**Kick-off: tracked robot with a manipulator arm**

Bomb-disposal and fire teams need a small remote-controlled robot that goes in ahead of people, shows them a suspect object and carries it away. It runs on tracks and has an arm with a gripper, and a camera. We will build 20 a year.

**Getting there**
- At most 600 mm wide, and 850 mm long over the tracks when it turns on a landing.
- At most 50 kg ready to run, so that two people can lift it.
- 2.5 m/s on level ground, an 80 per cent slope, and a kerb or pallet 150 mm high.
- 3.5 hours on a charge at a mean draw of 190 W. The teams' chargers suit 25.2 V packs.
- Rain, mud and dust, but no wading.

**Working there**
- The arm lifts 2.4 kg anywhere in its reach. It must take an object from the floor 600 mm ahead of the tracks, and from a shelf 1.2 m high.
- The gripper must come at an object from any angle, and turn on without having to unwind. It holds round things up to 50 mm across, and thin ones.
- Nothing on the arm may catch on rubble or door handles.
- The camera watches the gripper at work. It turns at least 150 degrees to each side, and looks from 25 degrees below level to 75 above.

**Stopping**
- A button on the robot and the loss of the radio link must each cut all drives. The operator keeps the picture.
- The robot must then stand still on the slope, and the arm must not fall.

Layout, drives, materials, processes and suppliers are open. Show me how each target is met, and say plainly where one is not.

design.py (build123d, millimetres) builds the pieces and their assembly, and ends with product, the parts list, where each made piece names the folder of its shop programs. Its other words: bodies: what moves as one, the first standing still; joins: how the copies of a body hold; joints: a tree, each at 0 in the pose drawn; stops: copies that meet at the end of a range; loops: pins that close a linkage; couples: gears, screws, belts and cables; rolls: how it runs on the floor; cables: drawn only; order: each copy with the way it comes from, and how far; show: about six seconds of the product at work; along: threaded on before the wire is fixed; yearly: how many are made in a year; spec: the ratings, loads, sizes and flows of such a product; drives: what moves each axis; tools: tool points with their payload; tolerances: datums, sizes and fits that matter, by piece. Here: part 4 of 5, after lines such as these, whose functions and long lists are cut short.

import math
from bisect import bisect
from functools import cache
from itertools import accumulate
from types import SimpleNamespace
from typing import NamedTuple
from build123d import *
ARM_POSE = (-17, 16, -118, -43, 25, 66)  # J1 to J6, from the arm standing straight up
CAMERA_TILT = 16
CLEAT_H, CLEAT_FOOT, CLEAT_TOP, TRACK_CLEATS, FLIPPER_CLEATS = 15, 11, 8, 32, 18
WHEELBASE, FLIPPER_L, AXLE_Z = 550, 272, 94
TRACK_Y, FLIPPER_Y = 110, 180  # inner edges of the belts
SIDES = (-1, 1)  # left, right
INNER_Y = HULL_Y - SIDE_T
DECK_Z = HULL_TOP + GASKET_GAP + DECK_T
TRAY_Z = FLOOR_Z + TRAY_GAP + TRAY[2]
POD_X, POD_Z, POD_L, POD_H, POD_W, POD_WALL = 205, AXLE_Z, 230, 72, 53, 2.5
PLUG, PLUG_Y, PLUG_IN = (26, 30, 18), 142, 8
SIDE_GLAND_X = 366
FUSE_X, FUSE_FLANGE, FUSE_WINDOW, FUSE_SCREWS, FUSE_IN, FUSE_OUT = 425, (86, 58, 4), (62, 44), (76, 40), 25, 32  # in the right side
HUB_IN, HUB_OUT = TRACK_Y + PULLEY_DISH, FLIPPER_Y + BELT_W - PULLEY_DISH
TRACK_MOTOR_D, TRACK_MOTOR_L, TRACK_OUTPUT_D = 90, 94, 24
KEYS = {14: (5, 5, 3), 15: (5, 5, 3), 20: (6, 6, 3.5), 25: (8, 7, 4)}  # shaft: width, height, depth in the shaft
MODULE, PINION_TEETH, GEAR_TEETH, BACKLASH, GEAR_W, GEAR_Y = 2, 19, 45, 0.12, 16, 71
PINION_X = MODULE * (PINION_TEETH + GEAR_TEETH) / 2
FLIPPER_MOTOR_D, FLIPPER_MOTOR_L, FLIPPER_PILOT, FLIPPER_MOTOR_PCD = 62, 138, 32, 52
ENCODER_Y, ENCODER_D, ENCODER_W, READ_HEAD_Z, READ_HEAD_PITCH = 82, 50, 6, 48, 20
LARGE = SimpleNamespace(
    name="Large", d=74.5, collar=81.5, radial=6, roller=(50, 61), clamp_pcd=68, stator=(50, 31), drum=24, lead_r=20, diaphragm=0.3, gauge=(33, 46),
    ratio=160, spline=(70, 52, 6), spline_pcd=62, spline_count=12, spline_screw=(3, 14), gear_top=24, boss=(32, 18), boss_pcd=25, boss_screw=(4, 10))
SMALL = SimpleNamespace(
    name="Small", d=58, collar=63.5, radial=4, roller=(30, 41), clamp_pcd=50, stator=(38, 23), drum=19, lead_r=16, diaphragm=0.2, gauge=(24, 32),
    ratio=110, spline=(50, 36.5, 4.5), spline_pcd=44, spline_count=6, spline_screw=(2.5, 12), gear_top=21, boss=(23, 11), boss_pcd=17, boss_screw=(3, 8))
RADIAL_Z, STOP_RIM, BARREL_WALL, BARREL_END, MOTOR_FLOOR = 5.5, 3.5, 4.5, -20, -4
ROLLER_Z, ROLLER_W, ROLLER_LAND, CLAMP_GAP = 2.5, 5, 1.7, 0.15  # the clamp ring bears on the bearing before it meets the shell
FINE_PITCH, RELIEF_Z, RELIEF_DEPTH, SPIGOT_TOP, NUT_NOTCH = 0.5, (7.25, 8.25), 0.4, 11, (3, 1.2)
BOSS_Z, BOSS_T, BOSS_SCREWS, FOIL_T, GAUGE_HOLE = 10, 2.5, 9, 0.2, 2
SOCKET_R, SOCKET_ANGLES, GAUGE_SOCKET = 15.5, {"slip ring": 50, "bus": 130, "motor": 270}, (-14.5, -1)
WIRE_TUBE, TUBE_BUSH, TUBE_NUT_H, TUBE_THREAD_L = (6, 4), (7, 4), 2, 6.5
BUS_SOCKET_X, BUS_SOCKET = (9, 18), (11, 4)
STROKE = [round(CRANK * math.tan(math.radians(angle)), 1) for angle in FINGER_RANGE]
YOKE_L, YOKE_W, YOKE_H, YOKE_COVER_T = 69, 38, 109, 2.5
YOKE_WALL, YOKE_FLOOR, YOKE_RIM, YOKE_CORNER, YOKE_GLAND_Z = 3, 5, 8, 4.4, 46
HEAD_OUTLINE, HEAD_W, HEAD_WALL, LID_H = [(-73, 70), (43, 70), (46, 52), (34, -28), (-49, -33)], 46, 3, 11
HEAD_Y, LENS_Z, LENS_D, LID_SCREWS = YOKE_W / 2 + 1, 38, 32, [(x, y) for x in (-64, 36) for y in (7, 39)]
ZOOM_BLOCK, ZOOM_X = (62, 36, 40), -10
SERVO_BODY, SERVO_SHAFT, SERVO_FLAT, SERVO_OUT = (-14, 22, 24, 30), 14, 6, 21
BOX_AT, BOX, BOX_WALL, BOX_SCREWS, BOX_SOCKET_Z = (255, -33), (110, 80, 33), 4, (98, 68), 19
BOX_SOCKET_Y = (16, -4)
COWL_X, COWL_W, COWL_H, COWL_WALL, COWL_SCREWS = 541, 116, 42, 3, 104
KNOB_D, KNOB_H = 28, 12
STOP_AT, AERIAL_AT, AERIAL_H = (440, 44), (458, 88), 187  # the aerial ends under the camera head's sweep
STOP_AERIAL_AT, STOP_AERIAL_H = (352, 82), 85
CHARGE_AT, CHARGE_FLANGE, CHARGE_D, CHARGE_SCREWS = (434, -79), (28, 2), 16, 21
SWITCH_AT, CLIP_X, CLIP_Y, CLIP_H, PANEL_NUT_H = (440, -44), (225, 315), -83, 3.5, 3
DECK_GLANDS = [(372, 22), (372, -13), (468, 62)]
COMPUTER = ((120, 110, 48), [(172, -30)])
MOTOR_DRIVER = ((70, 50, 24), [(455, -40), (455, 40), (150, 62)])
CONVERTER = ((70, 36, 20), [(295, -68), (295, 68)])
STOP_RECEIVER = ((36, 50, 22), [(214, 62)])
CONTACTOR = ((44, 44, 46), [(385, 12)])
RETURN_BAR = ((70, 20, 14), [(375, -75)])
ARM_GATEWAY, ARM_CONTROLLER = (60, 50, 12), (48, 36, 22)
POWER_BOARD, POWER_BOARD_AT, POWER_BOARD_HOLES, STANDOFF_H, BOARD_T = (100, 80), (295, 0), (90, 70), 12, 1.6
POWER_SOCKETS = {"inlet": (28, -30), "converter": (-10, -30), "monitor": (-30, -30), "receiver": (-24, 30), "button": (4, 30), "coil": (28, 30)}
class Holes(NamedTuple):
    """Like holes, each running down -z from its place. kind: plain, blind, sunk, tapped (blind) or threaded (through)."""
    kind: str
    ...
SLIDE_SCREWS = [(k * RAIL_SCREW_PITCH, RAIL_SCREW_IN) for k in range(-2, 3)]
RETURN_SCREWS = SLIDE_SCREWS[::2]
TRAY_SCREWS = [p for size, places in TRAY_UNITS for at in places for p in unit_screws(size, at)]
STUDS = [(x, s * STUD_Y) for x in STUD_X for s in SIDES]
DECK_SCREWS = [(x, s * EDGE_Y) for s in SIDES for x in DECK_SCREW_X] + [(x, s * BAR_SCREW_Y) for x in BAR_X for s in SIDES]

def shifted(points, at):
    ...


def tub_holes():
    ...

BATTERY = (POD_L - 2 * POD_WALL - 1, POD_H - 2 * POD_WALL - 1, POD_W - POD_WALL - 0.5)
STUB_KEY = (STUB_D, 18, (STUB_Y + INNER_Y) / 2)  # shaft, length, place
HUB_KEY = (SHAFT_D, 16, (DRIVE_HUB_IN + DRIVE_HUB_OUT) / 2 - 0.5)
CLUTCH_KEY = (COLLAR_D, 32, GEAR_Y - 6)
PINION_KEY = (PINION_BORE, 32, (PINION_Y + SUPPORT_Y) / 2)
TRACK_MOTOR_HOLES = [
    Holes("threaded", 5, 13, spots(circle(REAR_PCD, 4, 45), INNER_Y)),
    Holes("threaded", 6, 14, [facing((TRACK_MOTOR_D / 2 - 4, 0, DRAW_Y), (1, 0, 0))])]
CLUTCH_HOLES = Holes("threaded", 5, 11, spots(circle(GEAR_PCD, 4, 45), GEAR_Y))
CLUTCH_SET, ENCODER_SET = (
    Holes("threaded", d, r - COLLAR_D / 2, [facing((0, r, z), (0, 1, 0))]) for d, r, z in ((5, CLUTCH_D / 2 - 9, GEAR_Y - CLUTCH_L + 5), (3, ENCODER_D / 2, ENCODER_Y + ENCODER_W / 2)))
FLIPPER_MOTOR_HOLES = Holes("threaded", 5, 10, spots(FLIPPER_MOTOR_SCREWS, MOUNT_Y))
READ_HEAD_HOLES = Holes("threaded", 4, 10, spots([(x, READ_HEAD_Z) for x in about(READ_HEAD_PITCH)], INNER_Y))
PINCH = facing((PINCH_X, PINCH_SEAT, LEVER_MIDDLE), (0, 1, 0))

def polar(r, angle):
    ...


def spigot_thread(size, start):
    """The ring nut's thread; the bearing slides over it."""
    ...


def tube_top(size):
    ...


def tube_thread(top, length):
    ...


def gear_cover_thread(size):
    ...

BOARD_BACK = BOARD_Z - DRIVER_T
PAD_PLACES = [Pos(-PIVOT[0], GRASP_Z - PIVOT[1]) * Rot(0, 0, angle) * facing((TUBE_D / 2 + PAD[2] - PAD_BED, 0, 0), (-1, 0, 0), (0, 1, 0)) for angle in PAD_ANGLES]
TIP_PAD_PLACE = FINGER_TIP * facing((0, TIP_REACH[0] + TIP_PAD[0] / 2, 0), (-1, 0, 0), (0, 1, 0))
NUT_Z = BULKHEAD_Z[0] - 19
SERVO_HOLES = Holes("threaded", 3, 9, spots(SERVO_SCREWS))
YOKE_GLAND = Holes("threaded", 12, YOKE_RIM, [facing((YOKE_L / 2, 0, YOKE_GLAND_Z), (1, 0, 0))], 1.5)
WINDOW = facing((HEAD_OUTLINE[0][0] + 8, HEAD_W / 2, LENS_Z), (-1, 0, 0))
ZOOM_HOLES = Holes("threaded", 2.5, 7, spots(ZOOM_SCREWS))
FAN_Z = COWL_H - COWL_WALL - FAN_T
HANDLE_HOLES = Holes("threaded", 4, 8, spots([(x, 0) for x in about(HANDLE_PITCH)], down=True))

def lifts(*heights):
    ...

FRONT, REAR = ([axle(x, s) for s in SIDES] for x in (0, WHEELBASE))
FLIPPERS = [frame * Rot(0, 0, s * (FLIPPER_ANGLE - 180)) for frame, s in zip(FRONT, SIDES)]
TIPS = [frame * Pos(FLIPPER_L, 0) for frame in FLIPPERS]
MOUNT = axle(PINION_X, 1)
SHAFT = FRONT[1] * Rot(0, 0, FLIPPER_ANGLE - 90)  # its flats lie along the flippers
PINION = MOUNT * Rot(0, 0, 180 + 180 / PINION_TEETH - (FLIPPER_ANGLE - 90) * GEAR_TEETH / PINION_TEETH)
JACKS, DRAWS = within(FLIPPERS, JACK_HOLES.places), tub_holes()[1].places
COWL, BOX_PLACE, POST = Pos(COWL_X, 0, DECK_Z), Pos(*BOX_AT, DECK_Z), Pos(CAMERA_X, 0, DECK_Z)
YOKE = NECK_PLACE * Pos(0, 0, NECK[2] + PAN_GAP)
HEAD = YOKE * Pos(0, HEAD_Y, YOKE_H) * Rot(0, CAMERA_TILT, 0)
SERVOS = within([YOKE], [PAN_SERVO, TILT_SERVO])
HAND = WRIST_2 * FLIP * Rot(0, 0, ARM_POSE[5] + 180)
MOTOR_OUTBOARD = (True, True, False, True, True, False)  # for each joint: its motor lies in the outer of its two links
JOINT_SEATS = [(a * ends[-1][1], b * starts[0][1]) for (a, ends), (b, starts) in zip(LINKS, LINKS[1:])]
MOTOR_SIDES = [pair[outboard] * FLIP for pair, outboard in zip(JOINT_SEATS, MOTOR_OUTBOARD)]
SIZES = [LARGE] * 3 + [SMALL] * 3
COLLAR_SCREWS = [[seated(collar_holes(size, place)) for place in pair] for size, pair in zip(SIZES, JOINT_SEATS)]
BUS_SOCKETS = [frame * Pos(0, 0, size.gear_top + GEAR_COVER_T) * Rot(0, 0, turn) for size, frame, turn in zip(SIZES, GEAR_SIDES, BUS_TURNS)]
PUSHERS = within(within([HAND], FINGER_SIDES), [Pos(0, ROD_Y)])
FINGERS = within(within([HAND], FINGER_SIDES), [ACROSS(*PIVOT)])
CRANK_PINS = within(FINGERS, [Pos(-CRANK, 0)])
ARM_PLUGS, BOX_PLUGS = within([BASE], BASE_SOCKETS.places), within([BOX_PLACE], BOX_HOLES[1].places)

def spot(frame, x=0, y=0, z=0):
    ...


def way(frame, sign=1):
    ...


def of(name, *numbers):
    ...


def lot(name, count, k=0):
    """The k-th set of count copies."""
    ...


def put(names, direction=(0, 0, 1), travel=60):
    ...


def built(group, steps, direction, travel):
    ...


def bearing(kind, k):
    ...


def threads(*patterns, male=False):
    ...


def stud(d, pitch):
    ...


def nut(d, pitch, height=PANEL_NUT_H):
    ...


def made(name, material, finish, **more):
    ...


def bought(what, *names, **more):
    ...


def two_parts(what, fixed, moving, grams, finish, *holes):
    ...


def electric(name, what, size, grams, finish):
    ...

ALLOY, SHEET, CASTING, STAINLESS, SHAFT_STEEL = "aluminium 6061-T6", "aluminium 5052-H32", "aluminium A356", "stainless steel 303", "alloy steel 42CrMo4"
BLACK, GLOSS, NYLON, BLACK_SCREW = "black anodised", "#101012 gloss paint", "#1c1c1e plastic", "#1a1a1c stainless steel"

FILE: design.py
def actuator_pieces(size, gear, motor, roller, grams):
    n = size.name
    return {
        **made(f"{n} motor shell", ALLOY, "anodised aluminium", threads=threads(spigot_thread(size, RELIEF_Z[1]), male=True)),
        **made(f"{n} ring nut", STAINLESS, "stainless steel", threads=threads(spigot_thread(size, ROLLER_Z + ROLLER_W))),
        **made(f"{n} gear shell", ALLOY, "anodised aluminium"), **made(f"{n} clamp ring", "aluminium 7075-T6", "anodised aluminium"),
        **made(f"{n} motor cover", ALLOY, "anodised aluminium"), **made(f"{n} gear cover", ALLOY, "anodised aluminium", threads=threads(gear_cover_thread(size))),
        **made(f"{n} rotor shaft", SHAFT_STEEL, "steel"), **made(f"{n} wire tube", STAINLESS, "stainless steel", threads=threads(tube_thread(tube_top(size), TUBE_THREAD_L), male=True)),
        **made(f"{n} joint ring", "PA12", "#e4e4ea plastic", flexible=True),
        **{f"{n} {part}": {"bought": gear, "finish": "steel", "material": "steel", "grams": g} for part, g in zip(("flexspline", "circular spline", "wave generator"), grams)},
        **bought(motor, f"{n} stator", finish="copper", grams=grams[3]), **bought(motor, f"{n} rotor", finish="dark grey steel", grams=grams[4]),
        **bought(roller, f"{n} output bearing inner ring", f"{n} output bearing outer ring", finish="steel", material="steel", grams=grams[5]),
        **bought(f"strain gauge torque sensor, ring foil {size.gauge[1]} mm", f"{n} torque sensor", finish="#c98a2b plastic", grams=0.2),
        **bought("ISO4762 M{}x{}".format(*size.boss_screw), f"{n} flexspline screw"), **bought("ISO7380 M{}x{}".format(*size.spline_screw), f"{n} spline screw"),
        **bought("ISO10642 M2x6", f"{n} clamp screw")}


# Every screw in metal goes in with medium thread lock.
PIECES = {
    **made("Hull tub", SHEET, "black paint"), **made("Deck", SHEET, "black paint"), **made("Deck gasket", "rubber EPDM", "black rubber"),
    **made("Left hull side", ALLOY, BLACK), **made("Right hull side", ALLOY, BLACK), **made("Cross bar", ALLOY, "aluminium"), **made("Arm adapter", ALLOY, "aluminium"),
    **made("Slide rail", "HDPE", "#17606f plastic"), **made("Return rail", "HDPE", NYLON), **made("Tray", SHEET, "aluminium"),
    **made("Battery pod", "PA12", NYLON), **made("Power board", "FR4", "green"), **made("Driver board", "FR4", "green"),
    **made("Front bearing housing", ALLOY, BLACK), **made("Rear bearing housing", ALLOY, BLACK), **made("Drive hub", "aluminium 7075-T6", BLACK), **made("Front hub", ALLOY, BLACK),
    **made("Drive shaft", SHAFT_STEEL, "blackened steel"), **made("Flipper shaft", SHAFT_STEEL, "blackened steel"), **made("Seal sleeve", STAINLESS, "stainless steel"),
    **made("Hub spacer", "stainless steel 304", "stainless steel"), **made("End washer", ALLOY, BLACK),
    **made("Track pulley", "acetal (POM)", NYLON), **made("Tip pulley", "acetal (POM)", NYLON), **made("Cleat", "TPU", "black rubber"),
    **made("Flipper gear", SHAFT_STEEL, "steel"), **made("Flipper pinion", SHAFT_STEEL, "steel"), **made("Flipper motor mount", ALLOY, "aluminium"),
    **made("Flipper lever", "aluminium 7075-T6", "aluminium"), **made("Outer blade", "aluminium 7075-T6", BLACK), **made("Inner blade", ALLOY, BLACK), **made("Flipper spar", ALLOY, BLACK),

    **made("Tip axle", STAINLESS, "stainless steel"), **made("Tension bar", ALLOY, "aluminium"),
    **made("Deck box", ALLOY, BLACK), **made("Fan cowl", "PA12", NYLON), **made("Cable hood", "PA12", NYLON), **made("Guard knob", ALLOY, "#b3261e anodised aluminium"),
    **made("Camera post", ALLOY, BLACK), **made("Camera neck", ALLOY, "aluminium"), **made("Camera yoke", ALLOY, BLACK), **made("Yoke cover", "PA12", NYLON),
    **made("Camera head", "PA12", NYLON), **made("Camera lid", "PA12", NYLON),
    **made("Arm base", CASTING, GLOSS), **made("Shoulder link", CASTING, GLOSS), **made("Upper arm", CASTING, GLOSS), **made("Forearm", CASTING, GLOSS), **made("Wrist link", CASTING, GLOSS),
    **made("Palm", "PA12", GLOSS), **made("Finger", "PA12", "white plastic"), **made("Finger pad", "rubber NR", "black rubber"), **made("Tip pad", "rubber NR", "black rubber"),
    **actuator_pieces(LARGE, "strain wave gear set, short cup type, size 20, 160:1", "frameless brushless motor 50 x 14, 24 V, 0.3 N m, 0.9 N m peak, with thermistor",
                      "sealed crossed roller bearing 50 x 61 x 5", (22, 68, 40, 70, 17, 16)),
    **actuator_pieces(SMALL, "strain wave gear set, short cup type, size 14, 110:1", "frameless brushless motor 38 x 14, 24 V, 0.1 N m, 0.35 N m peak, with thermistor",
                      "sealed crossed roller bearing 30 x 41 x 5", (11, 30, 20, 49, 8, 10)),
    **made("Magnet holder", ALLOY, "aluminium"),
    **bought("push-in grommet 4 x 3", "Lead grommet", finish="black rubber", material="rubber EPDM"),
    **bought("push-in grommet 7 x 5", "Drum grommet", finish="black rubber", material="rubber EPDM"),
    **bought("reflective code wheel 25 x 17, optical radius 11", "Motor encoder ring", finish="chrome", material="aluminium", grams=0.7),
    **bought("ring magnet N48H 11 x 5.5 x 2, magnetised across", "Output magnet", finish="nickel", grams=1),
    **bought("plastic plain bearing 6 x 7 x 4", "Tube bush", finish="#d8c878 plastic", material="acetal (POM)", grams=0.1),
    **bought("panel nut M6 x 0.5", "Tube nut", finish="nickel", material="brass", threads=nut(WIRE_TUBE[0], FINE_PITCH, TUBE_NUT_H)),
    **bought("keyed, latching wire socket, 4 poles, 6.5 A", "Bus socket", finish="black plastic", grams=1),
    **two_parts("capsule slip ring 12.5 mm, 8 ways of 2 A", "Slip ring brush block", "Slip ring drum", (5, 2), "black plastic"),
    **two_parts("geared brushless motor 24 V 500 W, flat, 10:1 planetary, 14 N m, hollow output, encoder, spring brake", "Track motor", "Track motor output", (2190, 60), "dark grey paint",
                *TRACK_MOTOR_HOLES),
    **two_parts("geared brushless motor 24 V 200 W, 62 mm planetary 181:1, 50 N m, encoder, spring brake", "Flipper motor", "Flipper motor output", (2000, 100), "dark grey paint",
                FLIPPER_MOTOR_HOLES),
    **two_parts("geared servo 12 V 1.5 N m, hollow shaft, absolute encoder", "Camera servo", "Camera servo output", (60, 8), "black plastic", SERVO_HOLES),
    **two_parts("linear actuator 24 V 6 W, 200 N, 10 mm/s, self-locking lead screw, encoder and driver", "Finger actuator", "Finger push rod", (50, 8), "dark grey paint"),
    **bought("slip clutch 115 N m, keyed bore 25", "Slip clutch", finish="blackened steel", material="steel", grams=520, threads=threads(CLUTCH_HOLES, CLUTCH_SET)),
    **bought("absolute encoder ring 50 x 25", "Flipper encoder ring", finish="dark grey plastic", material="aluminium", grams=25, threads=threads(ENCODER_SET)),
    **bought("absolute encoder read head, 5 V, SSI", "Flipper encoder head", finish="black plastic", grams=20, threads=threads(READ_HEAD_HOLES)),
    **bought("polyurethane timing belt T10 x 1580, 50 wide, steel cords, K13 guide", "Track belt", finish="black rubber", inside="#17606f rubber", material="TPU", grams=600),
    **bought("polyurethane timing belt T10 x 900, 50 wide, steel cords, K13 guide", "Flipper belt", finish="black rubber", inside="#17606f rubber", material="TPU", grams=340),
    **bought("lithium-ion battery 25.2 V 14 Ah, with protection board, 50 A fuse and thermistor", "Battery", finish="#27408b plastic", grams=1500),
    **bought("battery plug, 2 poles, 50 A, keyed and sealed", "Battery plug", finish="#a01820 plastic", grams=30),
    **electric("Computer", "computer 12 V 25 W with radio for video and commands, inertial unit, Ethernet and CAN", COMPUTER[0], 700, "dark grey paint"),
    **electric("Motor driver", "brushless motor driver 24 V 25 A, 50 A peak, CAN, encoder input, brake output", MOTOR_DRIVER[0], 150, "#2b4f9e paint"),
    **electric("Converter 12 V", "DC converter, 18 to 36 V in, 12 V 6 A out", CONVERTER[0], 110, "aluminium"),
    **electric("Converter 24 V", "DC converter, 18 to 36 V in, 24 V 6 A out", CONVERTER[0], 110, "aluminium"),
    **electric("Stop receiver", "radio stop receiver 24 V with relay contact", STOP_RECEIVER[0], 60, "yellow plastic"),
    **electric("Contactor", "contactor 100 A, coil 24 V 3 W", CONTACTOR[0], 180, "black plastic"),
    **bought("watchdog relay for printed boards, 24 V, opens when its pulses stop", "Watchdog relay", finish="black plastic", grams=15),
    **bought("relay for printed boards, coil 24 V, contact 5 A", "Servo relay", finish="black plastic", grams=15),
    **bought("sealed bulkhead fuse box 32 V, two busbars, blade fuses of 40, 40, 30, 30, 15, 15, 10 and 7.5 A", "Fuse box", finish="black plastic", grams=210),
    **bought("flange socket with cap, 2 poles, 15 A, keyed and sealed", "Charge socket", finish="black plastic", grams=18),
    **bought("push-in umbrella valve 8 mm", "Drain valve", finish="black rubber", material="rubber EPDM", grams=0.4),
    **electric("Return bar", "insulated bus bar 100 A, 8 terminals", RETURN_BAR[0], 60, "black plastic"),
    **electric("Arm gateway", "single-board computer 12 V 5 W, USB host and Ethernet", ARM_GATEWAY, 60, "aluminium"),
    **electric("Arm controller", "arm controller, 18 to 29 V, USB 2.0 in, RS-485 out", ARM_CONTROLLER, 50, "#1d5a3a plastic"),
    **bought("zoom block camera 12 V 3 W", "Zoom camera", finish="dark grey plastic", grams=130, threads=threads(ZOOM_HOLES)),
    **bought("glass disc 32 x 2", "Camera window", finish="clear", material="glass", grams=4),
    **bought("fan 92 x 92 x 25, 12 V 2 W", "Fan", finish="black plastic", grams=90),
    **bought("wire fan guard 92", "Fan guard", finish="chrome", material="stainless steel", grams=25),
    **bought("bar handle, 96 mm centres", "Handle", finish="stainless steel", material="stainless steel", grams=50, threads=threads(HANDLE_HOLES)),
    **bought("emergency stop button, mushroom head, 16 mm", "Stop button", finish="#c0281e plastic", grams=25, threads=stud(16, 1)),
    **bought("latching push switch 16 mm, 36 V 5 A, sealed", "Main switch", finish="stainless steel", grams=15, threads=stud(16, 1)),
    **{f"{name} nut": {"bought": f"panel nut M{d} x {pitch}", "finish": "nickel", "material": "brass", "threads": nut(d, pitch)}
       for name, d, pitch in (("Switch", 16, 1), ("Gland", 12, 1.5), ("Aerial", 8, 1.25))},
    **bought("open-cell filter foam, self-adhesive rim", "Fan filter", "Vent filter", finish="black foam", material="foam", grams=3),
    **bought("self-adhesive cable clip 5 mm", "Cable clip", finish="black plastic", grams=1),
    **bought("rod aerial 2.4 GHz", "Aerial", finish="black plastic", grams=25, threads=stud(8, 1.25)),
    **bought("rod aerial 868 MHz", "Stop aerial", finish="black plastic", grams=15, threads=stud(8, 1.25)),
    **{name: {"bought": f"M12 panel socket with cable plug, {coding}", "finish": "black plastic", "grams": 22, "threads": stud(12, 1)} for name, coding in {
        "Connector": "A-coded, 4 A, for USB", "Supply connector": "T-coded, 12 A", "Ethernet connector": "Y-coded, Ethernet and 6 A supply"}.items()},  # no plug fits a socket of another kind
    **bought("plastic tube 54 x 2", "Carried tube", finish="white plastic", material="PVC", grams=110, prop=True),
    **bought("shaft seal 25 x 42 x 5", "Shaft seal", finish="black rubber", material="rubber NBR", grams=8),
    **bought("support ring DIN 988 S 20 x 26 x 2", "Shim ring", finish="steel", material="steel", grams=3),
    **bought("shim rings DIN 988 12 x 18, 1.9 thick", "Tip shim", finish="steel", material="steel", grams=2),
    **bought("thick washer DIN 7349 M6", "Tension washer", finish=BLACK_SCREW, material="stainless steel", grams=4),
    **bought("bonded sealing washer M6", "Draw washer", finish="stainless steel", material="stainless steel", grams=1),
    **bought("spacer 10 x 4.3 x 4", "Tray spacer", finish="aluminium", material="aluminium", grams=0.7),
    **bought("STUD M4x16", "Tray stud", finish="stainless steel"), **bought("ISO10511 M4", "Tray nut", finish="stainless steel"),
    **bought("ISO4017 M6x70", "Jack bolt", finish="stainless steel"), **bought("ISO4032 M6", "Jack nut", finish="stainless steel"),
    **bought("hexagon standoff M3 x 12", "Standoff", finish="stainless steel", material="stainless steel", grams=2, threads=threads(Holes("threaded", 3, STANDOFF_H, lifts(STANDOFF_H)))),
    **bought("plain washer M2, 5 x 2.2 x 0.3", "Board washer", finish="stainless steel", material="stainless steel", grams=0.04),
    **bought("spacer 4 x 2.2 x 6", "Board spacer", finish="aluminium", material="aluminium", grams=0.2),
    **{name: {"bought": "parallel key DIN 6885 A {} x {} x {}".format(*KEYS[d][:2], length), "finish": "steel", "material": "steel"} for name, (d, length, _) in {
        "Stub key": STUB_KEY, "Hub key": HUB_KEY, "Clutch key": CLUTCH_KEY, "Pinion key": PINION_KEY}.items()},
    **bought("BEARING 6004", "Axle bearing inner ring", "Axle bearing outer ring"), **bought("BEARING 6001", "Tip bearing inner ring", "Tip bearing outer ring"),
    **bought("BEARING 6800", "Rotor bearing inner ring", "Rotor bearing outer ring"), **bought("BEARING 6902", "Pinion bearing inner ring", "Pinion bearing outer ring"),
    **bought("ball bearing 6703, 17 x 23 x 4", "Rear rotor bearing inner ring", "Rear rotor bearing outer ring", finish="steel", material="steel", grams=2),
    **bought("GLAND M16", "Battery gland", finish="black plastic"),  # its seal has two holes, one for each lead
    **bought("GLAND M12", "Deck gland", "Yoke gland", finish="black plastic"), **bought("INSERT M3x4", "Head insert"), **bought("ISO2338 4x16", "Mount dowel", "Foot dowel"),
    **bought("spring pin ISO 8752 4 x 30", "Finger pivot pin", finish="stainless steel", material="spring steel", grams=2),
    **bought("spring pin ISO 8752 3 x 16", "Crank pin", finish="stainless steel", material="spring steel", grams=0.6),
    **bought("ISO7380 M3x8", "Standoff screw", "Charge socket screw", finish="stainless steel"), **bought("ISO7380 M3x8", "Yoke cover screw", finish=BLACK_SCREW),
    **bought("ISO7380 M4x10", "Tub screw", "Pod screw", "Unit screw", "Under-deck screw", "Post screw", "Fuse box screw", "Hood screw", finish="stainless steel"),
    **bought("ISO7380 M4x12", "Deck screw", finish="stainless steel"), **bought("ISO7380 M4x16", "Tie screw", "Encoder screw", finish="stainless steel"),
    **bought("ISO7380 M5x16", "Spar screw", "Adapter screw", "Mount screw", finish="stainless steel"), **bought("ISO7380 M5x30", "Tension bar screw", finish="stainless steel"),
    **bought("ISO7380 M5x16", "Rail screw", "Return rail screw", finish=BLACK_SCREW), **bought("ISO4762 M6x45", "Draw screw", finish="stainless steel"),
    **bought("ISO7380 M5x20", "Pulley screw", finish=BLACK_SCREW), **bought("ISO7380 M6x16", "Tip screw", finish="stainless steel"),
    **bought("ISO7380 M8x16", "End screw", finish="stainless steel"),
    **bought("ISO4762 M2x6", "Motor cover screw"), **bought("ISO4762 M2x10", "Board screw"), **bought("ISO4762 M4x40", "Fan screw", finish="stainless steel"),
    **bought("ISO4762 M5x16", "Flipper motor screw", finish=BLACK_SCREW), **bought("ISO4762 M5x25", "Rear housing screw", finish=BLACK_SCREW),
    **bought("ISO4762 M6x25", "Tension screw", finish=BLACK_SCREW), **bought("ISO4762 M6x20", "Foot screw", "Pinch screw", finish="stainless steel"), **bought("ISO4762 M8x40", "Neck screw"),
    **bought("ISO10642 M2.5x8", "Zoom camera screw", finish=BLACK_SCREW), **bought("ISO10642 M3x10", "Servo screw", finish=BLACK_SCREW), **bought("ISO10642 M3x8", "Collar screw"),
    **bought("ISO10642 M4x10", "Front housing screw", finish="stainless steel"), **bought("ISO10642 M5x25", "Gear screw"),
    **bought("ISO4026 M5x10", "Clutch set screw"), **bought("ISO4026 M3x10", "Encoder set screw"), **bought("ISO4026 M3x8", "Tilt set screw"), **bought("ISO4026 M4x10", "Pan set screw", finish="stainless steel"),
    **bought("TAPPING 2.9x9.5", "Lid screw", "Finger actuator screw", finish=BLACK_SCREW), **bought("TAPPING 2.9x13", "Cowl screw", finish=BLACK_SCREW),
}

SIDE_NAMES = ("left", "right")
UP, DOWN, LEFT, RIGHT, AHEAD, ASTERN = (0, 0, 1), (0, 0, -1), (0, -1, 0), (0, 1, 0), (-1, 0, 0), (1, 0, 0)
ARM_BODIES = ("hull", "shoulder", "upper arm", "forearm", "wrist 1", "wrist 2", "hand")
ARM_LINKS = ("Arm base-1", "Shoulder link-1", "Upper arm-1", "Forearm-1", "Wrist link-1", "Wrist link-2", "Palm-1")
ARM_RANGES = {1: 130, 2: 161, 4: 115}  # either way from straight; the other joints turn without end
BODIES = {name: [] for name in ("hull", "flippers", *ARM_BODIES[1:])}
JOINS, JOINTS, COUPLES, DRIVES, LOOPS, STOPS = [], [], [], [], [], []


def hinge(name, on, moves, frame, z=0, axis=None, **more):
    JOINTS.append({"name": name, "type": "hinge", "on": on, "moves": moves, "at": spot(frame, z=z), "axis": axis or way(frame), **more})


def fit_bearing(kind, k, shaft, housing):
    """With no shaft named, the inner ring is a sliding fit."""
    JOINS.extend([ring, seat, "press"] for ring, seat in zip(bearing(kind, k), (shaft, housing)) if seat)


# ---- Hull: the tub is bedded on both sides in polyurethane sealant before it is screwed.
JOINS += [["Hull tub-1", f"{side.title()} hull side-1", "glue"] for side in SIDE_NAMES]
JOINS += [[copy, "Hull tub-1", "press"] for copy in ("Drain valve-1", *lot("Tray stud", len(STUDS)))]
JOINS += [[dowel, "Arm adapter-1", "press"] for dowel in lot("Foot dowel", 2)]
JOINS += [[relay, "Power board-1", "glue"] for relay in ("Watchdog relay-1", "Servo relay-1")]  # soldered

# ---- Flipper drive: 181:1 and 45:19 give 45 deg/s at 3,200 rpm. The clutch slips at 115 N m, which is 49 N m at the gearbox; that bears 50.
BODIES["flippers"] += ["Flipper shaft-1", "Slip clutch-1", "Clutch key-1", "Flipper gear-1", "Flipper encoder ring-1", "Clutch set screw-1", "Encoder set screw-1", *lot("Gear screw", 4)]
BODIES["flipper pinion"] = ["Flipper motor output-1", "Flipper pinion-1", "Pinion key-1", "Pinion bearing inner ring-1"]
fit_bearing("Pinion", 1, None, "Flipper motor mount-1")
JOINS += [[dowel, "Flipper motor mount-1", "press"] for dowel in lot("Mount dowel", 2)]
hinge("flippers", "hull", "flippers", FRONT[1])
hinge("flipper pinion", "hull", "flipper pinion", MOUNT, GEAR_Y)
COUPLES.append({"follows": "flipper pinion", "drive": "flippers", "ratio": -GEAR_TEETH / PINION_TEETH, "between": ["Flipper pinion-1", "Flipper gear-1"]})
DRIVES.append({"joint": "flippers", "by": ["Flipper motor-1", "Flipper motor output-1"], "rated": 72, "peak": 105, "speed": 45, "brake": True})

# ---- Tracks: 10:1 gives 2.5 m/s at 3,130 rpm. The cleats are hot-plate welded to the belts, which are of the same polyurethane.
for k, side in enumerate(SIDE_NAMES):
    n, track_cleats = k + 1, lot("Cleat", TRACK_CLEATS, k)
    flipper_cleats = of("Cleat", *range(2 * TRACK_CLEATS + k * FLIPPER_CLEATS + 1, 2 * TRACK_CLEATS + n * FLIPPER_CLEATS + 1))
    BODIES[f"{side} drive wheel"] = [
        *[f"{name}-{n}" for name in ("Track motor output", "Drive shaft", "Shim ring", "Seal sleeve", "Stub key", "Hub key", "Drive hub", "Track pulley", "End washer", "End screw")],
        *lot("Pulley screw", 6, k), *lot("Axle bearing inner ring", 2, k)]
    BODIES[f"{side} front wheel"] = [
        f"Front hub-{n}", *of("Track pulley", n + 2, n + 4), *lot("Pulley screw", 6, k + 2), *lot("Pulley screw", 6, k + 4), *lot("Axle bearing outer ring", 2, k + 3)]
    BODIES[f"{side} tip wheel"] = [f"Tip pulley-{n}", *lot("Tip bearing outer ring", 2, k)]
    BODIES["flippers"] += [
        *[f"{name}-{n}" for name in ("Hub spacer", "Flipper lever", "Outer blade", "Inner blade", "Flipper spar", "Tip axle", "Flipper belt", "Pinch screw", "Tension bar")],
        f"Axle bearing inner ring-{n + 4}", *lot("Axle bearing inner ring", 2, k + 3), *lot("Seal sleeve", 2, k + 1), f"End washer-{n + 2}", f"End screw-{n + 2}",
        *[copy for name in ("Tension washer", "Tension screw", "Jack bolt", "Jack nut", "Tension bar screw", "Tip shim", "Tip screw", "Tip bearing inner ring") for copy in lot(name, 2, k)],
        *lot("Spar screw", 9, k), *flipper_cleats]
    for j in (2 * k + 1, 2 * k + 2):
        fit_bearing("Axle", j, f"Drive shaft-{n}", f"Rear bearing housing-{n}")
        fit_bearing("Axle", j + 6, None, f"Front hub-{n}")
        fit_bearing("Tip", j, None, f"Tip pulley-{n}")
    fit_bearing("Axle", n + 4, None, f"Front bearing housing-{n}")
    JOINS += [[f"Shaft seal-{n}", f"Rear bearing housing-{n}", "press"], [f"Shaft seal-{n + 2}", f"Front bearing housing-{n}", "press"],
              *[[cleat, f"Track belt-{n}", "weld"] for cleat in track_cleats], *[[cleat, f"Flipper belt-{n}", "weld"] for cleat in flipper_cleats],
              [f"Flipper lever-{n}", "Flipper shaft-1", "clamp"]]
    JOINS.append([f"Battery plug-{n}", f"Battery-{n}", "press"])  # the plug holds by its sprung contacts and is pulled by hand
    hinge(f"{side} track", "hull", f"{side} drive wheel", REAR[k], TRACK_Y, LEFT)
    hinge(f"{side} front wheel", "hull", f"{side} front wheel", FRONT[k], HUB_IN, LEFT)
    hinge(f"{side} tip wheel", "flippers", f"{side} tip wheel", TIPS[k], FLIPPER_Y, LEFT)
    COUPLES += [{"follows": f"{side} front wheel", "drive": f"{side} track", "between": of("Track pulley", n + 2, n), "belt": f"Track belt-{n}"},
                {"follows": f"{side} tip wheel", "drive": f"{side} front wheel", "between": [f"Tip pulley-{n}", f"Track pulley-{n + 4}"], "belt": f"Flipper belt-{n}"}]
    DRIVES.append({"joint": f"{side} track", "by": [f"Track motor-{n}", f"Track motor output-{n}"], "rated": 14, "peak": 30, "speed": 1880, "brake": True})

# ---- Arm: the ratings are what these motors and gears give in steady motion. A large motor makes 0.17 N m an ampere, and peaks at 3.7 A.
# The full load at full reach asks more than rated of J2 (41 N m) and of J4 and J5 (7 N m), and less than peak. Holding it takes at most 0.26 and
# 0.07 N m of their motors, within 0.3 and 0.1; lifting it takes 2.3 A for seconds, and each board watches its winding's thermistor.
# without supply a relay on each board shorts the winding, and the arm sinks slowly.
ARM_ORDER = []
for j, (size, motor, outboard) in enumerate(zip(SIZES, MOTOR_SIDES, MOTOR_OUTBOARD)):
    name, n = f"J{j + 1}", j + 1
    own = lambda *parts: [f"{size.name} {part}-{j % 3 + 1}" for part in parts]
    shell, gear_case, shaft, cover, lid, tube, band = own("motor shell", "gear shell", "rotor shaft", "motor cover", "gear cover", "wire tube", "joint ring")
    motor_body, gear_body = ARM_BODIES[j + outboard], ARM_BODIES[j + (not outboard)]
    first = sum(2 * s.radial for s in SIZES[:j])
    collar_screws = [of("Collar screw", *range(first + k * size.radial + 1, first + (k + 1) * size.radial + 1)) for k in (0, 1)]
    boss_screws, spline_screws, clamp_screws = (
        lot(f"{size.name} {kind} screw", count, j % 3) for kind, count in (("flexspline", BOSS_SCREWS), ("spline", size.spline_count), ("clamp", 2 * size.radial)))
    board, brushes, drum, drum_grommet, encoder, magnet, holder, bush, tube_nut, bus_socket = (f"{part}-{n}" for part in (
        "Driver board", "Slip ring brush block", "Slip ring drum", "Drum grommet", "Motor encoder ring", "Output magnet", "Magnet holder", "Tube bush", "Tube nut", "Bus socket"))
    board_washers, board_screws = lot("Board washer", 3, j), lot("Board screw", 3, j)
    grommets, (inner_rings, outer_rings) = lot("Lead grommet", 2, j), zip(bearing("Rotor", n), bearing("Rear rotor", n))
    BODIES[ARM_BODIES[j]] += collar_screws[0]
    BODIES[ARM_BODIES[n]] += [ARM_LINKS[n], *collar_screws[1]]
    BODIES[motor_body] += [shell, cover, *grommets, board, drum, drum_grommet, *own("output bearing inner ring", "ring nut", "flexspline", "stator", "torque sensor"), *boss_screws,
                           *lot("Motor cover screw", 3, j), *lot("Board spacer", 3, j), *board_washers, *board_screws, *outer_rings]
    BODIES[gear_body] += [gear_case, lid, tube, tube_nut, band, brushes, magnet, holder, bus_socket, *own("output bearing outer ring", "clamp ring", "circular spline"), *spline_screws, *clamp_screws]
    BODIES[f"{name} rotor"] = [shaft, encoder, bush, *own("rotor", "wave generator"), *inner_rings]
    fit_bearing("Rotor", n, shaft, shell)
    fit_bearing("Rear rotor", n, shaft, cover)
    JOINS += [[*own("stator"), shell, "glue"], [*own("torque sensor", "flexspline"), "glue"], [*own("rotor"), shaft, "glue"], [*own("wave generator"), shaft, "press"],
              [encoder, shaft, "glue"], [bush, shaft, "press"], [brushes, tube, "glue"], [holder, tube, "glue"], [magnet, holder, "glue"], [bus_socket, lid, "glue"],
              [drum_grommet, board, "press"], [drum, drum_grommet, "press"], *[[grommet, cover, "press"] for grommet in grommets], [band, ARM_LINKS[j + (not outboard)], "clamp"]]
    pose = ARM_POSE[j] * (-1 if j == 4 else 1)
    hinge(name, ARM_BODIES[j], ARM_BODIES[n], motor, axis=way(JOINT_SEATS[j][1], -1 if j == 2 else 1), **({"range": [-ARM_RANGES[j] - pose, ARM_RANGES[j] - pose]} if j in ARM_RANGES else {}))
    hinge(f"{name} rotor", motor_body, f"{name} rotor", motor, MOTOR_FLOOR, JOINTS[-1]["axis"])
    COUPLES.append({"follows": f"{name} rotor", "drive": name, "ratio": (size.ratio + 1) * (-1 if outboard else 1), "between": own("wave generator", "flexspline" if outboard else "circular spline"), "unit": True})
    DRIVES.append({"joint": name, "by": own("stator", "rotor"), **({"rated": 28, "peak": 60, "speed": 36} if size is LARGE else {"rated": 5.4, "peak": 17, "speed": 48}), "brake": False})

    gear_end, motor_end, outward = way(motor), way(motor, -1), way(JOINT_SEATS[j][0], -1)
    drive_in = lambda k: [put([s], way(at), 12) for s, at in zip(collar_screws[k], COLLAR_SCREWS[j][k])]
    ARM_ORDER += [
        *built(f"{name} actuator", [
            {"put": [shell]}, put(bearing("Rotor", n), motor_end, 25), put(own("stator"), motor_end, 25),
            *built(f"{name} output", [
                {"put": [gear_case]}, put(own("output bearing inner ring", "output bearing outer ring"), motor_end, 12),
                put(own("clamp ring"), motor_end, 6), put(clamp_screws, motor_end, 10)], gear_end, 15),
            put(own("ring nut"), gear_end, 20),
            *built(f"{name} flexspline", [{"put": own("flexspline")}, put(own("torque sensor"), motor_end, 6)], gear_end, 18), put(boss_screws, gear_end, 25),
            *built(f"{name} rotor", [{"put": [shaft]}, put([bush], motor_end, 25), put(own("rotor"), motor_end, 25), put(bearing("Rear rotor", n), motor_end, 12)], motor_end, 50),
            put([cover], motor_end, 12), put(lot("Motor cover screw", 3, j), motor_end, 15), put([encoder, *grommets], motor_end, 8),
            put(own("circular spline"), gear_end, 12), put(own("wave generator"), gear_end, 12), put([lid], gear_end, 6), put(spline_screws, gear_end, 18),
            *built(f"{name} slip ring", [{"put": [tube]}, put([brushes, drum], motor_end, 20), put([holder], motor_end, 8), put([magnet], motor_end, 8)], motor_end, 58),
            put([tube_nut, bus_socket], gear_end, 6), put(lot("Board spacer", 3, j), motor_end, 18),
            *built(f"{name} board", [{"put": [board]}, put([drum_grommet], motor_end, 4)], motor_end, 12), put(board_washers, motor_end, 8), put(board_screws, motor_end, 18)], outward, 40),
        *drive_in(0),
        *([put([ARM_LINKS[n]], outward, 40)] if n < 6 else [put(["@hand"], outward, 40)]),
        *drive_in(1), {"put": [band], "in_place": "opened"}]

# ---- Hand
HAND_ORDER = [{"put": ["Palm-1"]}]
BODIES["hand"] += [*lot("Finger actuator", 2), *lot("Finger actuator screw", 4), *lot("Finger pivot pin", 2)]
BODIES["hand"].append("Carried tube-1")
for k, finger in enumerate(FINGERS):
    n, name = k + 1, f"finger {k + 1}"
    case, rod, pin, pivot, pads = f"Finger actuator-{n}", f"Finger push rod-{n}", f"Crank pin-{n}", f"Finger pivot pin-{n}", [*lot("Finger pad", 2, k), f"Tip pad-{n}"]
    BODIES[name], BODIES[f"{name} rod"] = [f"Finger-{n}", *pads], [rod, pin]
    JOINS += [[pivot, "Palm-1", "press"], [pin, rod, "press"], *[[copy, f"Finger-{n}", "glue"] for copy in pads]]
    JOINTS.append({"name": f"{name} rod", "type": "slide", "on": "hand", "moves": f"{name} rod", "at": spot(PUSHERS[k], z=NUT_Z), "axis": way(HAND), "range": STROKE})
    hinge(name, "hand", name, finger)
    LOOPS.append({"between": [name, f"{name} rod"], "type": "slot", "at": spot(CRANK_PINS[k]), "axis": way(finger), "along": list(Plane(finger).x_dir)})
    STOPS += [{"joint": f"{name} rod", "at": end, "between": [rod, case]} for end in STROKE]  # with the hand empty; a finger that holds something stops on it
    DRIVES.append({"joint": f"{name} rod", "by": [case, rod], "rated": 200, "peak": 260, "speed": 10, "brake": True})
    HAND_ORDER += [
        put([case, rod], way(HAND, -1), 105), put(lot("Finger actuator screw", 2, k), way(HAND, -1), 90),
        *built(name, [{"put": [f"Finger-{n}"]}, *[put([copy], way(finger * at), 5) for copy, at in zip(pads, [*PAD_PLACES, TIP_PAD_PLACE])]], list(Plane(finger).x_dir), 40),
        put([pivot], way(finger), 40), put([pin], way(finger), 35)]

# ---- Camera
BODIES["hull"].append("Camera servo output-1")
BODIES["camera yoke"] = ["Camera yoke-1", "Yoke cover-1", "Yoke gland-1", *lot("Yoke cover screw", 4), *lot("Camera servo", 2), *lot("Servo screw", 8)]
BODIES["camera head"] = ["Camera head-1", "Camera servo output-2", "Head insert-1", "Tilt set screw-1", "Zoom camera-1", "Camera window-1", "Camera lid-1", *lot("Zoom camera screw", 2), *lot("Lid screw", 4)]
JOINS.append(["Head insert-1", "Camera head-1", "press"])  # melted in with a hot tip
JOINS += [["Camera window-1", "Camera head-1", "glue"], ["Vent filter-1", "Hull tub-1", "glue"], *[[copy, "Deck-1", "glue"] for copy in ("Fan filter-1", *lot("Cable clip", 2))]]
hinge("camera pan", "hull", "camera yoke", YOKE, range=[-170, 170])
hinge("camera tilt", "camera yoke", "camera head", SERVOS[1], range=[-30 - CAMERA_TILT, 90 - CAMERA_TILT])
DRIVES += [{"joint": name, "by": [f"Camera servo-{n}", f"Camera servo output-{n}"], "rated": 0.8, "peak": 1.5, "speed": 60, "brake": False} for n, name in enumerate(("camera pan", "camera tilt"), 1)]


def side_steps(k):
    """One side's track drive, rails, battery, wheels, belts and flipper."""
    n, side, out, inward = k + 1, SIDE_NAMES[k], way(REAR[k]), way(REAR[k], -1)
    one = lambda name: [f"{name}-{n}"]
    cleats = lambda belt_name: [a for a, b, _ in JOINS if b == belt_name]
    return [
        {"put": [*one("Track motor"), *one("Track motor output")], "path": [[0, -4 * SIDES[k], 0], [0, 0, 125]]},
        *built(f"{side} rear axle", [
            {"put": one("Rear bearing housing")}, put(bearing("Axle", 2 * k + 1), inward, 20), put(one("Shim ring"), out, 25), put(bearing("Axle", 2 * k + 2), out, 25),
            put(one("Drive shaft"), inward, 65), put(one("Stub key"), ASTERN, 45), put(one("Seal sleeve"), out, 35), put(one("Shaft seal"), out, 35), put(one("Hub key"), ASTERN, 45)], out, 40),
        put(lot("Rear housing screw", 4, k), out, 50), put(one("Draw washer"), ASTERN, 10), put(one("Draw screw"), ASTERN, 50),
        *built(f"{side} drive wheel", [{"put": one("Drive hub")}, put(one("Track pulley"), out, 50), put(lot("Pulley screw", 6, k), out, 30)], out, 55),
        put(one("End washer"), out, 10), put(one("End screw"), out, 25),
        put([*one("Slide rail"), *one("Return rail"), *one("Battery gland")], out),
        put([*lot("Rail screw", len(SLIDE_SCREWS), k), *lot("Return rail screw", len(RETURN_SCREWS), k)], out),
        *built(f"{side} pod", [{"put": one("Battery pod")}, put(one("Battery"), inward, 55)], out, 60), put(lot("Pod screw", 4, k), out), put(one("Battery plug"), ASTERN, 14),
        *built(f"{side} front wheel", [
            {"put": one("Front hub")}, put(bearing("Axle", 2 * k + 7), inward, 20), put(one("Hub spacer"), out, 110), put(bearing("Axle", 2 * k + 8), out, 20),
            put([f"Track pulley-{n + 2}"], inward, 55), put(lot("Pulley screw", 6, k + 2), inward, 30), put([f"Track pulley-{n + 4}"], out, 55), put(lot("Pulley screw", 6, k + 4), out, 30)], out, 150),
        {"put": one("Track belt"), "in_place": "wound"}, put(cleats(f"Track belt-{n}"), out, 130),
        put([f"Seal sleeve-{2 * k + 4}"], out, 30),
        *built(f"{side} flipper", [
            {"put": one("Flipper spar")}, put(one("Inner blade"), inward, 20), put(lot("Spar screw", 9, k)[5:], inward, 20),
            *built(f"{side} tip wheel", [
                {"put": one("Tip pulley")}, put(bearing("Tip", 2 * k + 1), inward, 15), put(bearing("Tip", 2 * k + 2), out, 15), put(one("Tip axle"), out, 60),
                put([f"Tip shim-{2 * k + 1}"], inward, 8), put([f"Tip shim-{2 * k + 2}"], out, 8)], out, 60),
            put([f"Tip screw-{2 * k + 2}"], inward, 25), put(one("Outer blade"), out, 20), put([*lot("Spar screw", 9, k)[:5], f"Tip screw-{2 * k + 1}"], out, 25),
            put(one("Tension bar"), out, 20), put(lot("Tension bar screw", 2, k), out, 35),
            *built(f"{side} lever", [{"put": one("Flipper lever")}, put(lot("Jack nut", 2, k), way(JACKS[2 * k]), 10), put(lot("Jack bolt", 2, k), way(JACKS[2 * k]), 20)], out, 20),
            put(lot("Tension washer", 2, k), out, 10), put(lot("Tension screw", 2, k), out, 30)], out, 85),
        put([f"End washer-{n + 2}"], out, 10), put([f"End screw-{n + 2}"], out, 25), put(one("Pinch screw"), way(FLIPPERS[k] * PINCH), 60),
        {"put": one("Flipper belt"), "in_place": "wound"}, put(cleats(f"Flipper belt-{n}"), out, 80)]


def front_bearing_steps(k):
    out, inward = way(FRONT[k]), way(FRONT[k], -1)
    return [*built(f"{SIDE_NAMES[k]} front bearing", [{"put": [f"Front bearing housing-{k + 1}"]}, put(bearing("Axle", k + 5), inward, 20), put([f"Shaft seal-{k + 3}"], out, 10)], out, 170),
            put(lot("Front housing screw", 4, k), out, 20)]


HEAD_UP = way(HEAD)
ORDER = [
    {"put": ["Right hull side-1"]}, *front_bearing_steps(1),
    *built("flipper shaft", [
        {"put": ["Flipper shaft-1"]}, put(["Clutch key-1"], list(Plane(SHAFT).x_dir), 12), put(["Slip clutch-1"], RIGHT, 215), put(["Flipper gear-1"], RIGHT, 190),
        put(lot("Gear screw", 4), RIGHT, 30), put(["Flipper encoder ring-1"], LEFT, 180),
        put(["Clutch set screw-1"], way(SHAFT * CLUTCH_SET.places[0]), 20), put(["Encoder set screw-1"], way(FLIPPERS[0] * ENCODER_SET.places[0]), 20)], LEFT, 370),
    *built("flipper motor", [
        {"put": ["Flipper motor mount-1"]}, put(bearing("Pinion", 1), LEFT, 55), put(["Flipper pinion-1"], ASTERN, 50),
        *built("keyed motor", [{"put": ["Flipper motor-1", "Flipper motor output-1"]}, put(["Pinion key-1"], list(Plane(PINION).x_dir), 10)], LEFT, 55),
        put(lot("Flipper motor screw", 4), RIGHT, 65)], ASTERN, 35),
    put([*lot("Mount screw", 4), *lot("Mount dowel", 2)], RIGHT, 25),
    put([*lot("Cross bar", 2), "Arm adapter-1"], UP, 30), put(lot("Tie screw", 4, 1), RIGHT, 25),
    put(["Left hull side-1"], LEFT, 165), put(lot("Tie screw", 4), LEFT, 25), *front_bearing_steps(0),
    put(["Flipper encoder head-1"], AHEAD, 20), put(lot("Encoder screw", 2), LEFT, 25), put(of("Seal sleeve", 3), LEFT, 160), put(of("Seal sleeve", 5), RIGHT, 160),
    *built("tub", [
        {"put": ["Hull tub-1"]}, put([*lot("Tray stud", len(STUDS)), "Drain valve-1"], DOWN, 20), put(["Vent filter-1"], AHEAD, 20), put(lot("Tray spacer", len(STUDS)), UP, 20),
        *built("tray", [
            {"put": ["Tray-1"]}, put(["Computer-1", *lot("Motor driver", 3), "Converter 12 V-1", "Converter 24 V-1", "Stop receiver-1", "Contactor-1", "Return bar-1", *lot("Standoff", 4)], UP, 20),
            put([*lot("Unit screw", len(TRAY_SCREWS)), *lot("Standoff screw", 4)], DOWN, 20), *built("power board", [{"put": ["Power board-1"]}, put(["Watchdog relay-1", "Servo relay-1"], UP, 10)], UP, 60), put(lot("Standoff screw", 4, 1), UP, 60)], UP, 130),
        put(lot("Tray nut", len(STUDS)), UP, 120)], DOWN, 130),
    *[put(lot("Tub screw", 2, k), way(at), 20) for k, at in enumerate(tub_holes()[0].places[::2])],
    put(["Fuse box-1"], RIGHT, 40), put(lot("Fuse box screw", 4), RIGHT, 45),
    *side_steps(0), *side_steps(1), put(["Deck gasket-1", *lot("Foot dowel", 2)], UP, 40),
    *built("deck", [
        {"put": ["Deck-1"]}, put(["Arm gateway-1", "Arm controller-1", *lot("Handle", 2), *lot("Deck gland", 3), "Stop button-1", "Main switch-1", "Camera post-1"], UP, 40),
        put(["Aerial-1", "Stop aerial-1", "Charge socket-1"], UP, 20), put([*lot("Gland nut", 3), *lot("Switch nut", 2), *lot("Aerial nut", 2)], DOWN, 30),
        put([*lot("Post screw", 4), *lot("Charge socket screw", 4), *lot("Cable clip", 2), "Fan filter-1"], UP, 20),
        *built("deck box", [{"put": ["Deck box-1"]}, put(["Ethernet connector-1", "Connector-2"], ASTERN, 15)], UP, 40), put(lot("Under-deck screw", 12), DOWN, 20),
        *built("fan", [{"put": ["Fan cowl-1"]}, put(["Fan-1"], DOWN, 45), put(lot("Fan screw", 4), DOWN, 60), put(["Fan guard-1"], UP, 20), put(lot("Guard knob", 4), UP, 20)], UP, 60),
        put(lot("Cowl screw", 4), DOWN, 20)], UP, 60),
    put([*lot("Deck screw", len(DECK_SCREWS)), *lot("Adapter screw", 4)], UP, 25),
    *built("arm base", [{"put": ["Arm base-1"]}, put(["Supply connector-1", "Connector-1"], ASTERN, 15)], UP, 50), put(lot("Foot screw", 4), UP, 30),
    put(["Cable hood-1"], UP, 110), put(lot("Hood screw", 4), UP, 25),
    put(["Camera neck-1"], UP, 30), put(["Neck screw-1"], UP, 70),
    *built("camera", [
        {"put": ["Camera yoke-1"]}, put(["Yoke gland-1"], ASTERN, 15), put(["Camera servo-2", "Camera servo output-2"], LEFT, 60), put(lot("Servo screw", 4, 1), RIGHT, 15),
        {"put": ["Camera servo-1", "Camera servo output-1"], "path": [[0, 0, SERVO_OUT + 1], [0, -45, 0]]}, put(lot("Servo screw", 4), DOWN, 15),
        put(["Yoke cover-1"], LEFT, 10), put(lot("Yoke cover screw", 4), LEFT, 15),
        *built("camera head", [{"put": ["Camera head-1"]}, put(["Head insert-1"], HEAD_UP, 70), put(["Camera window-1"], way(HEAD * WINDOW), 15)], RIGHT, 20),
        put(["Tilt set screw-1"], HEAD_UP, 70), put(["Zoom camera-1"], HEAD_UP, 60), put(lot("Zoom camera screw", 2), RIGHT, 15),
        put(["Camera lid-1"], HEAD_UP, 15), put(lot("Lid screw", 4), HEAD_UP, 25)], UP, 30),
    put(["Pan set screw-1"], AHEAD, 20),
    {"group": "hand", "steps": HAND_ORDER}, *ARM_ORDER,
    put(["Carried tube-1"], list(Plane(HAND).x_dir), 80),
]

# Supply rails. The fuse box opens from outside, in the right side.
#   Battery, 25.2 V, 80 A: each pack, through its plug, its sheathed leads of 6 mm2 and its own 40 A fuse, to the fuse box's first busbar and to the return bar (both black).
#   Charge, 29.4 V, 10 A: from the deck's socket through a 15 A fuse to that busbar. Both packs are charged together where they are, so they stay level.
#   Drives, 25.2 V, 70 A: from that busbar through the contactor (16 mm2) to the second, and from there through a fuse for each branch: 30 A and 6 mm2
#   for each track, 15 A and 2.5 mm2 for the flippers, 10 A and 1.5 mm2 for the arm's converter; and back to the return bar.
#   Arm, 24 V, 6 A: from its converter, through a deck gland and the arm's upper socket, to the arm controller, which holds all joints together to 5.5 A.
#   Lifting the full load takes 4 A. Three ways of each slip ring carry each pole, 6 A; the arm's plugs and its leads of 0.5 mm2 bear 6.5 A.
#   Logic, 25.2 V, 4 A: from the 7.5 A fuse through the main switch to the power board, and back to the return bar. The board has a self-resetting fuse
#   for the 12 V converter, and one for the stop receiver and the contactor's coil.
#   12 V, 6 A: to the fan, which blows outward, and the computer, which passes it on to the deck box and the camera with their data.
#   Camera servos, 12 V: from the computer by the monitor lead through the servo relay and back, then by a core of their own in the camera's cable.
#   The servo relay's coil is in parallel with the contactor's.
# Drivers and inputs
#   Track and flipper motors: a motor driver each, by a phase cable, and a second cable for the encoder and the brake. CAN chains the drivers to the computer.
#   Flipper encoder: the flipper's driver. Battery voltage and the state of the stop loop: the computer.
#   Aerial: the computer's radio, which takes the commands and sends the camera's video. Stop aerial: the stop receiver. Each has a coaxial lead.
#   Stop button, stop receiver and watchdog relay: in series with the contactor's coil. Any one cuts the drives; the spring brakes close, and the arm's relays short its motors.
#   Watchdog relay: the computer pulses it by the monitor lead, and only while commands arrive.
#   Arm controller: by USB, through the arm's lower socket, to the gateway in the deck box, and from there by Ethernet to the computer.
#   J1 to J6: a driver board each, with the lead of the phases and the thermistor, and the torque sensor's lead. It reads the code wheel and the output magnet itself.
#   24 V and RS-485 run from the controller through each joint's slip ring, on to the two finger actuators. Each link's lead has a plug at both ends.
#   Camera: one cable to the pan servo, on to the tilt servo, and through its hollow shaft to the zoom camera.

def run(body, frame, *points):
    return [(body, Vector(spot(frame, *point))) for point in points]


def in_hull(*points):
    return run("hull", Location(), *points)


def cable(d, finish, *runs, bend=30):
    """A cable along straight runs, with each corner rounded as far as there is room."""
    bodies, points = zip(*[station for stations in runs for station in stations])
    legs = [b - a for a, b in zip(points, points[1:])]
    turns = [0, *(math.tan(math.radians(a.get_angle(b)) / 2) for a, b in zip(legs, legs[1:])), 0]
    radii = [leg.length / max(a + b, 1e-6) for leg, a, b in zip(legs, turns, turns[1:])]
    trims = [0, *(min(bend, *radii[k - 1:k + 1]) * turns[k] for k in range(1, len(legs))), 0]
    through = []
    for k, leg in enumerate(legs):
        along = leg.normalized()
        for body, point in ((bodies[k], points[k] + along * trims[k]), (bodies[k + 1], points[k + 1] - along * trims[k + 1])):
            if not through or math.dist(through[-1][1], point) > 0.5:
                through.append([body, [round(v, 2) for v in point], [round(v, 4) for v in along]])
    return {"d": d, "finish": finish, "through": through}


def terminal(unit_at, dx, k=0):
    size, places = unit_at
    return places[k][0] + dx, places[k][1], TRAY_Z + size[2] + 6


def socket(name, dx=0):
    return *shifted([POWER_SOCKETS[name]], (POWER_BOARD_AT[0] + dx, POWER_BOARD_AT[1]))[0], TRAY_Z + STANDOFF_H + BOARD_T + 5


def hop(a, b, z, *over):
    return in_hull(a, *[(*p[:2], z) for p in (a, *over, b)], b)


def under(point, depth=8):
    return *point, DECK_Z - depth


def off_fuse(dx, end, z, out=24):
    """From a terminal on the back of the fuse box, over the units at the height z, and down or up to its end."""
    start = FUSE_X + dx, INNER_Y - FUSE_IN, AXLE_Z + 16
    return in_hull(start, (start[0], start[1] - out / 2, start[2]), (start[0], start[1] - 1.5 * out, z), (*end[:2], z), end)


RUBBER, RED, GREY = "black rubber", "#b01818 plastic", "grey plastic"
PLUG_END, BOX_TOP = POD_X + BATTERY[0] / 2 - PLUG_IN + PLUG[0], DECK_Z + BOX[2]
CABLES = []
for k, s in enumerate(SIDES):
    to_gland = lambda z: in_hull((PLUG_END, s * (PLUG_Y + 4), z), (SIDE_GLAND_X, s * (PLUG_Y + 4), z))
    plus, minus, bar = POD_Z + 2.6, POD_Z - 2.6, terminal(RETURN_BAR, -9 - 7 * k)
    to_fuse = [(SIDE_GLAND_X, 46, plus), (FUSE_X - 25, 46, plus)] if s > 0 else [(SIDE_GLAND_X, -72, plus), (FUSE_X - 25, -30, 124), (FUSE_X - 25, 42, 124), (FUSE_X - 25, 62, AXLE_Z + 16)]
    to_bar = [(SIDE_GLAND_X, 72, minus), (348, 40, minus), (348, -40, minus), (*bar[:2], minus)] if s > 0 else [(*bar[:2], minus)]
    phases, signals, supply = (terminal(MOTOR_DRIVER, dx, k) for dx in (24, 12, -14 - 6 * k))
    CABLES += [
        cable(5, RUBBER, to_gland(plus), in_hull(*to_fuse, (FUSE_X - 25, INNER_Y - FUSE_IN, to_fuse[-1][2])), bend=16),
        cable(5, RUBBER, to_gland(minus), in_hull(*to_bar, bar), bend=16),
        cable(8, RUBBER, in_hull(phases, (*phases[:2], AXLE_Z + 6), (WHEELBASE - TRACK_MOTOR_D / 2 + 0.4, phases[1], AXLE_Z + 6))),
        cable(4, GREY, in_hull(signals, (*signals[:2], AXLE_Z), (signals[0] + 20, 12 * s, AXLE_Z), (WHEELBASE - TRACK_MOTOR_D / 2 + 12, 12 * s, AXLE_Z))),
        cable(4.5, RED, in_hull((supply[0], INNER_Y - FUSE_IN, AXLE_Z), (*supply[:2], AXLE_Z), supply)),
        cable(4.5, RUBBER, hop(terminal(MOTOR_DRIVER, -21 - 6 * k, k), terminal(RETURN_BAR, 27 - 7 * k), 104 + 28 * k))]

CABLES += [
    cable(7, RED, off_fuse(-16, terminal(CONTACTOR, 0), 140, 30)),
    cable(7, RED, off_fuse(-6, terminal(CONTACTOR, 12), 124, 30)),
    cable(3.5, RED, off_fuse(18, terminal(MOTOR_DRIVER, 27, 2), 150)),
    cable(3.5, RUBBER, hop(terminal(MOTOR_DRIVER, 20, 2), terminal(RETURN_BAR, -28), 127, (250, 30))),
    cable(3, RED, off_fuse(4, terminal(CONVERTER, 27, 1), 118)),
    cable(3, RUBBER, hop(terminal(CONVERTER, 20, 1), terminal(RETURN_BAR, -22), 104)),
    cable(3.5, RED, off_fuse(25, under((CHARGE_AT[0] + 3, CHARGE_AT[1]), 14), 122)),
    cable(3.5, RUBBER, hop(under((CHARGE_AT[0] - 3, CHARGE_AT[1]), 14), terminal(RETURN_BAR, 10), 118)),
    cable(2.5, RED, off_fuse(11, under((SWITCH_AT[0] + 3, SWITCH_AT[1]), 26), 128)),
    cable(2.5, RED, hop(under((SWITCH_AT[0] - 3, SWITCH_AT[1]), 26), socket("inlet", -2), 133)),
    cable(2.5, RUBBER, hop(socket("inlet", 2), terminal(RETURN_BAR, 2), 82)),
    cable(3, RUBBER, hop(socket("coil"), terminal(CONTACTOR, -15), 110)),
    cable(4, RED, hop(socket("converter"), terminal(CONVERTER, 10), 90)),
    cable(4, GREY, hop(socket("monitor"), terminal(COMPUTER, 50), 111)),
    cable(3.5, GREY, hop(socket("receiver"), terminal(STOP_RECEIVER, 0), 90)),
    *[cable(2, finish, hop(socket("button", dx), under((STOP_AT[0] + 2 * dx, STOP_AT[1]), 26), 130 - 2 * dx)) for finish, dx in ((RED, -1.25), (RUBBER, 1.25))],
    cable(4, RED, hop(terminal(CONVERTER, -24), terminal(COMPUTER, 40), 117)),
    cable(2.5, RUBBER, hop(terminal(CONVERTER, 24), (COWL_X, 0, DECK_Z + FAN_Z), 138)),
    cable(3, GREY, hop(terminal(COMPUTER, -45), terminal(MOTOR_DRIVER, 12, 2), 113)),
    cable(3, GREY, hop(terminal(MOTOR_DRIVER, 6, 2), terminal(MOTOR_DRIVER, -8, 1), 124, (300, 84), (420, 84))),
    cable(3, GREY, hop(terminal(MOTOR_DRIVER, 0, 1), terminal(MOTOR_DRIVER, 0), 88)),
    cable(5, RUBBER, hop(terminal(MOTOR_DRIVER, -24, 2), (PINION_X, -35, AXLE_Z + FLIPPER_MOTOR_D / 2 - 5), 138)),
    cable(4, GREY, hop(terminal(MOTOR_DRIVER, -14, 2), (PINION_X, -77, AXLE_Z + FLIPPER_MOTOR_D / 2 - 9), 131)),
    cable(3, GREY, in_hull((0, 2 - ENCODER_Y, 142)), hop((0, -20), terminal(MOTOR_DRIVER, -4, 2), 142)[1:]),
    cable(2.5, RUBBER, hop(terminal(COMPUTER, -20), under(AERIAL_AT), 146, (300, 70))),
    cable(2.5, RUBBER, hop(terminal(STOP_RECEIVER, 9), under(STOP_AERIAL_AT), 136))]

# ---- On the deck
plug = lambda frame, out: run("hull", frame, (0, 0, 35), (0, 0, 35 + out))
down_gland = lambda k, top, z, end: in_hull((*DECK_GLANDS[k], top), (*DECK_GLANDS[k], DECK_Z + 22)) + hop(under(DECK_GLANDS[k]), end, z)
LOW, COIL_Z = DECK_Z + CLIP_H, DECK_Z + COWL_H + KNOB_H + 6
CABLES += [
    cable(5, RUBBER, plug(ARM_PLUGS[0], 22), in_hull((182, 18, 238), (205, -2, BOX_TOP + 3), (305, -3, BOX_TOP + 3), (338, -13, 218)), down_gland(1, 218, 138, terminal(CONVERTER, 10, 1)), bend=60),
    cable(5, RUBBER, plug(ARM_PLUGS[1], 20), in_hull((185, 12, 226), (196, -32, 210), (160, -62, 196), (128, -40, 182), (160, -16, LOW), (180, CLIP_Y, LOW), (350, CLIP_Y, LOW)),
          in_hull((388, -62, 180)), plug(BOX_PLUGS[1], 38)[::-1], bend=60),
    cable(5, RUBBER, plug(BOX_PLUGS[0], 15), in_hull((360, 8, 202), (334, 32, 214), (350, 56, 238)), down_gland(0, 234, 132, terminal(COMPUTER, 20)), bend=60),
    cable(3, GREY, run("hull", BOX_PLUGS[0], (0, 0, -8)), run("hull", BOX_PLACE, (15, BOX_SOCKET_Y[0], 17), (15, 4.5, 16))),
    cable(3, GREY, run("hull", BOX_PLUGS[1], (0, 0, -8)), run("hull", BOX_PLACE, (ARM_GATEWAY[0] / 2 - 5, -2, 16))),
    cable(5, RUBBER, run("camera yoke", YOKE, (0, 0, YOKE_FLOOR + SERVO_BODY[3]), (12, 0, YOKE_GLAND_Z)), run("camera yoke", YOKE * YOKE_GLAND.places[0], (0, 0, 42)),
          in_hull((540, 0, 418), (562, 10, 360), (540, 28, COIL_Z + 14), (505, -24, COIL_Z + 10), (466, 4, COIL_Z + 8), (490, 58, COIL_Z + 6), (562, 72, COIL_Z), (566, 22, COIL_Z),
                  (512, 18, COIL_Z)), down_gland(2, COIL_Z, 140, terminal(COMPUTER, 0)), bend=60),
    cable(3, GREY, run("camera yoke", YOKE, (-6, 0, YOKE_FLOOR + SERVO_BODY[3]), (-6, 0, YOKE_H - SERVO_BODY[1]))),
    cable(2.5, GREY, run("camera yoke", SERVOS[1], (0, 0, 2 - SERVO_BODY[3])), run("camera head", HEAD, (0, HEAD_W / 2 + 3, 0), (0, HEAD_W / 2 + 3, LENS_Z - ZOOM_BLOCK[2] / 2)), bend=9)]

# ---- In the arm
CONTROLLER_TOP = ARM_CONTROLLER[2] + 6
RIBBON, PIGTAIL = 1.6, 0.8  # a link's four leads lie side by side, and so do a slip ring's eight outside their tube: these are their thicknesses
MOUTH_R, MOUTH_Z = SOCKET_R - 4.2, BOARD_BACK - 1
motor_run = lambda j, *points: run(ARM_BODIES[j + MOTOR_OUTBOARD[j]], MOTOR_SIDES[j], *points)
socket_run = lambda j, *points: run(ARM_BODIES[j + (not MOTOR_OUTBOARD[j])], BUS_SOCKETS[j], *points)
mouth = lambda name, *ways: [(*polar(MOUTH_R - inward, SOCKET_ANGLES[name]), MOUTH_Z - rise) for inward, rise in ((0, 0), *ways)]
off_board = lambda j: motor_run(j, *mouth("bus", (3, 0), (8, 4.5)))
off_socket = lambda j: socket_run(j, *[(BUS_SOCKET_X[1] + x, 0, BUS_SOCKET[1] / 2) for x in (0, 6)])
WRIST_NECK = [(0, -8, 42), (0, -22, 54)]
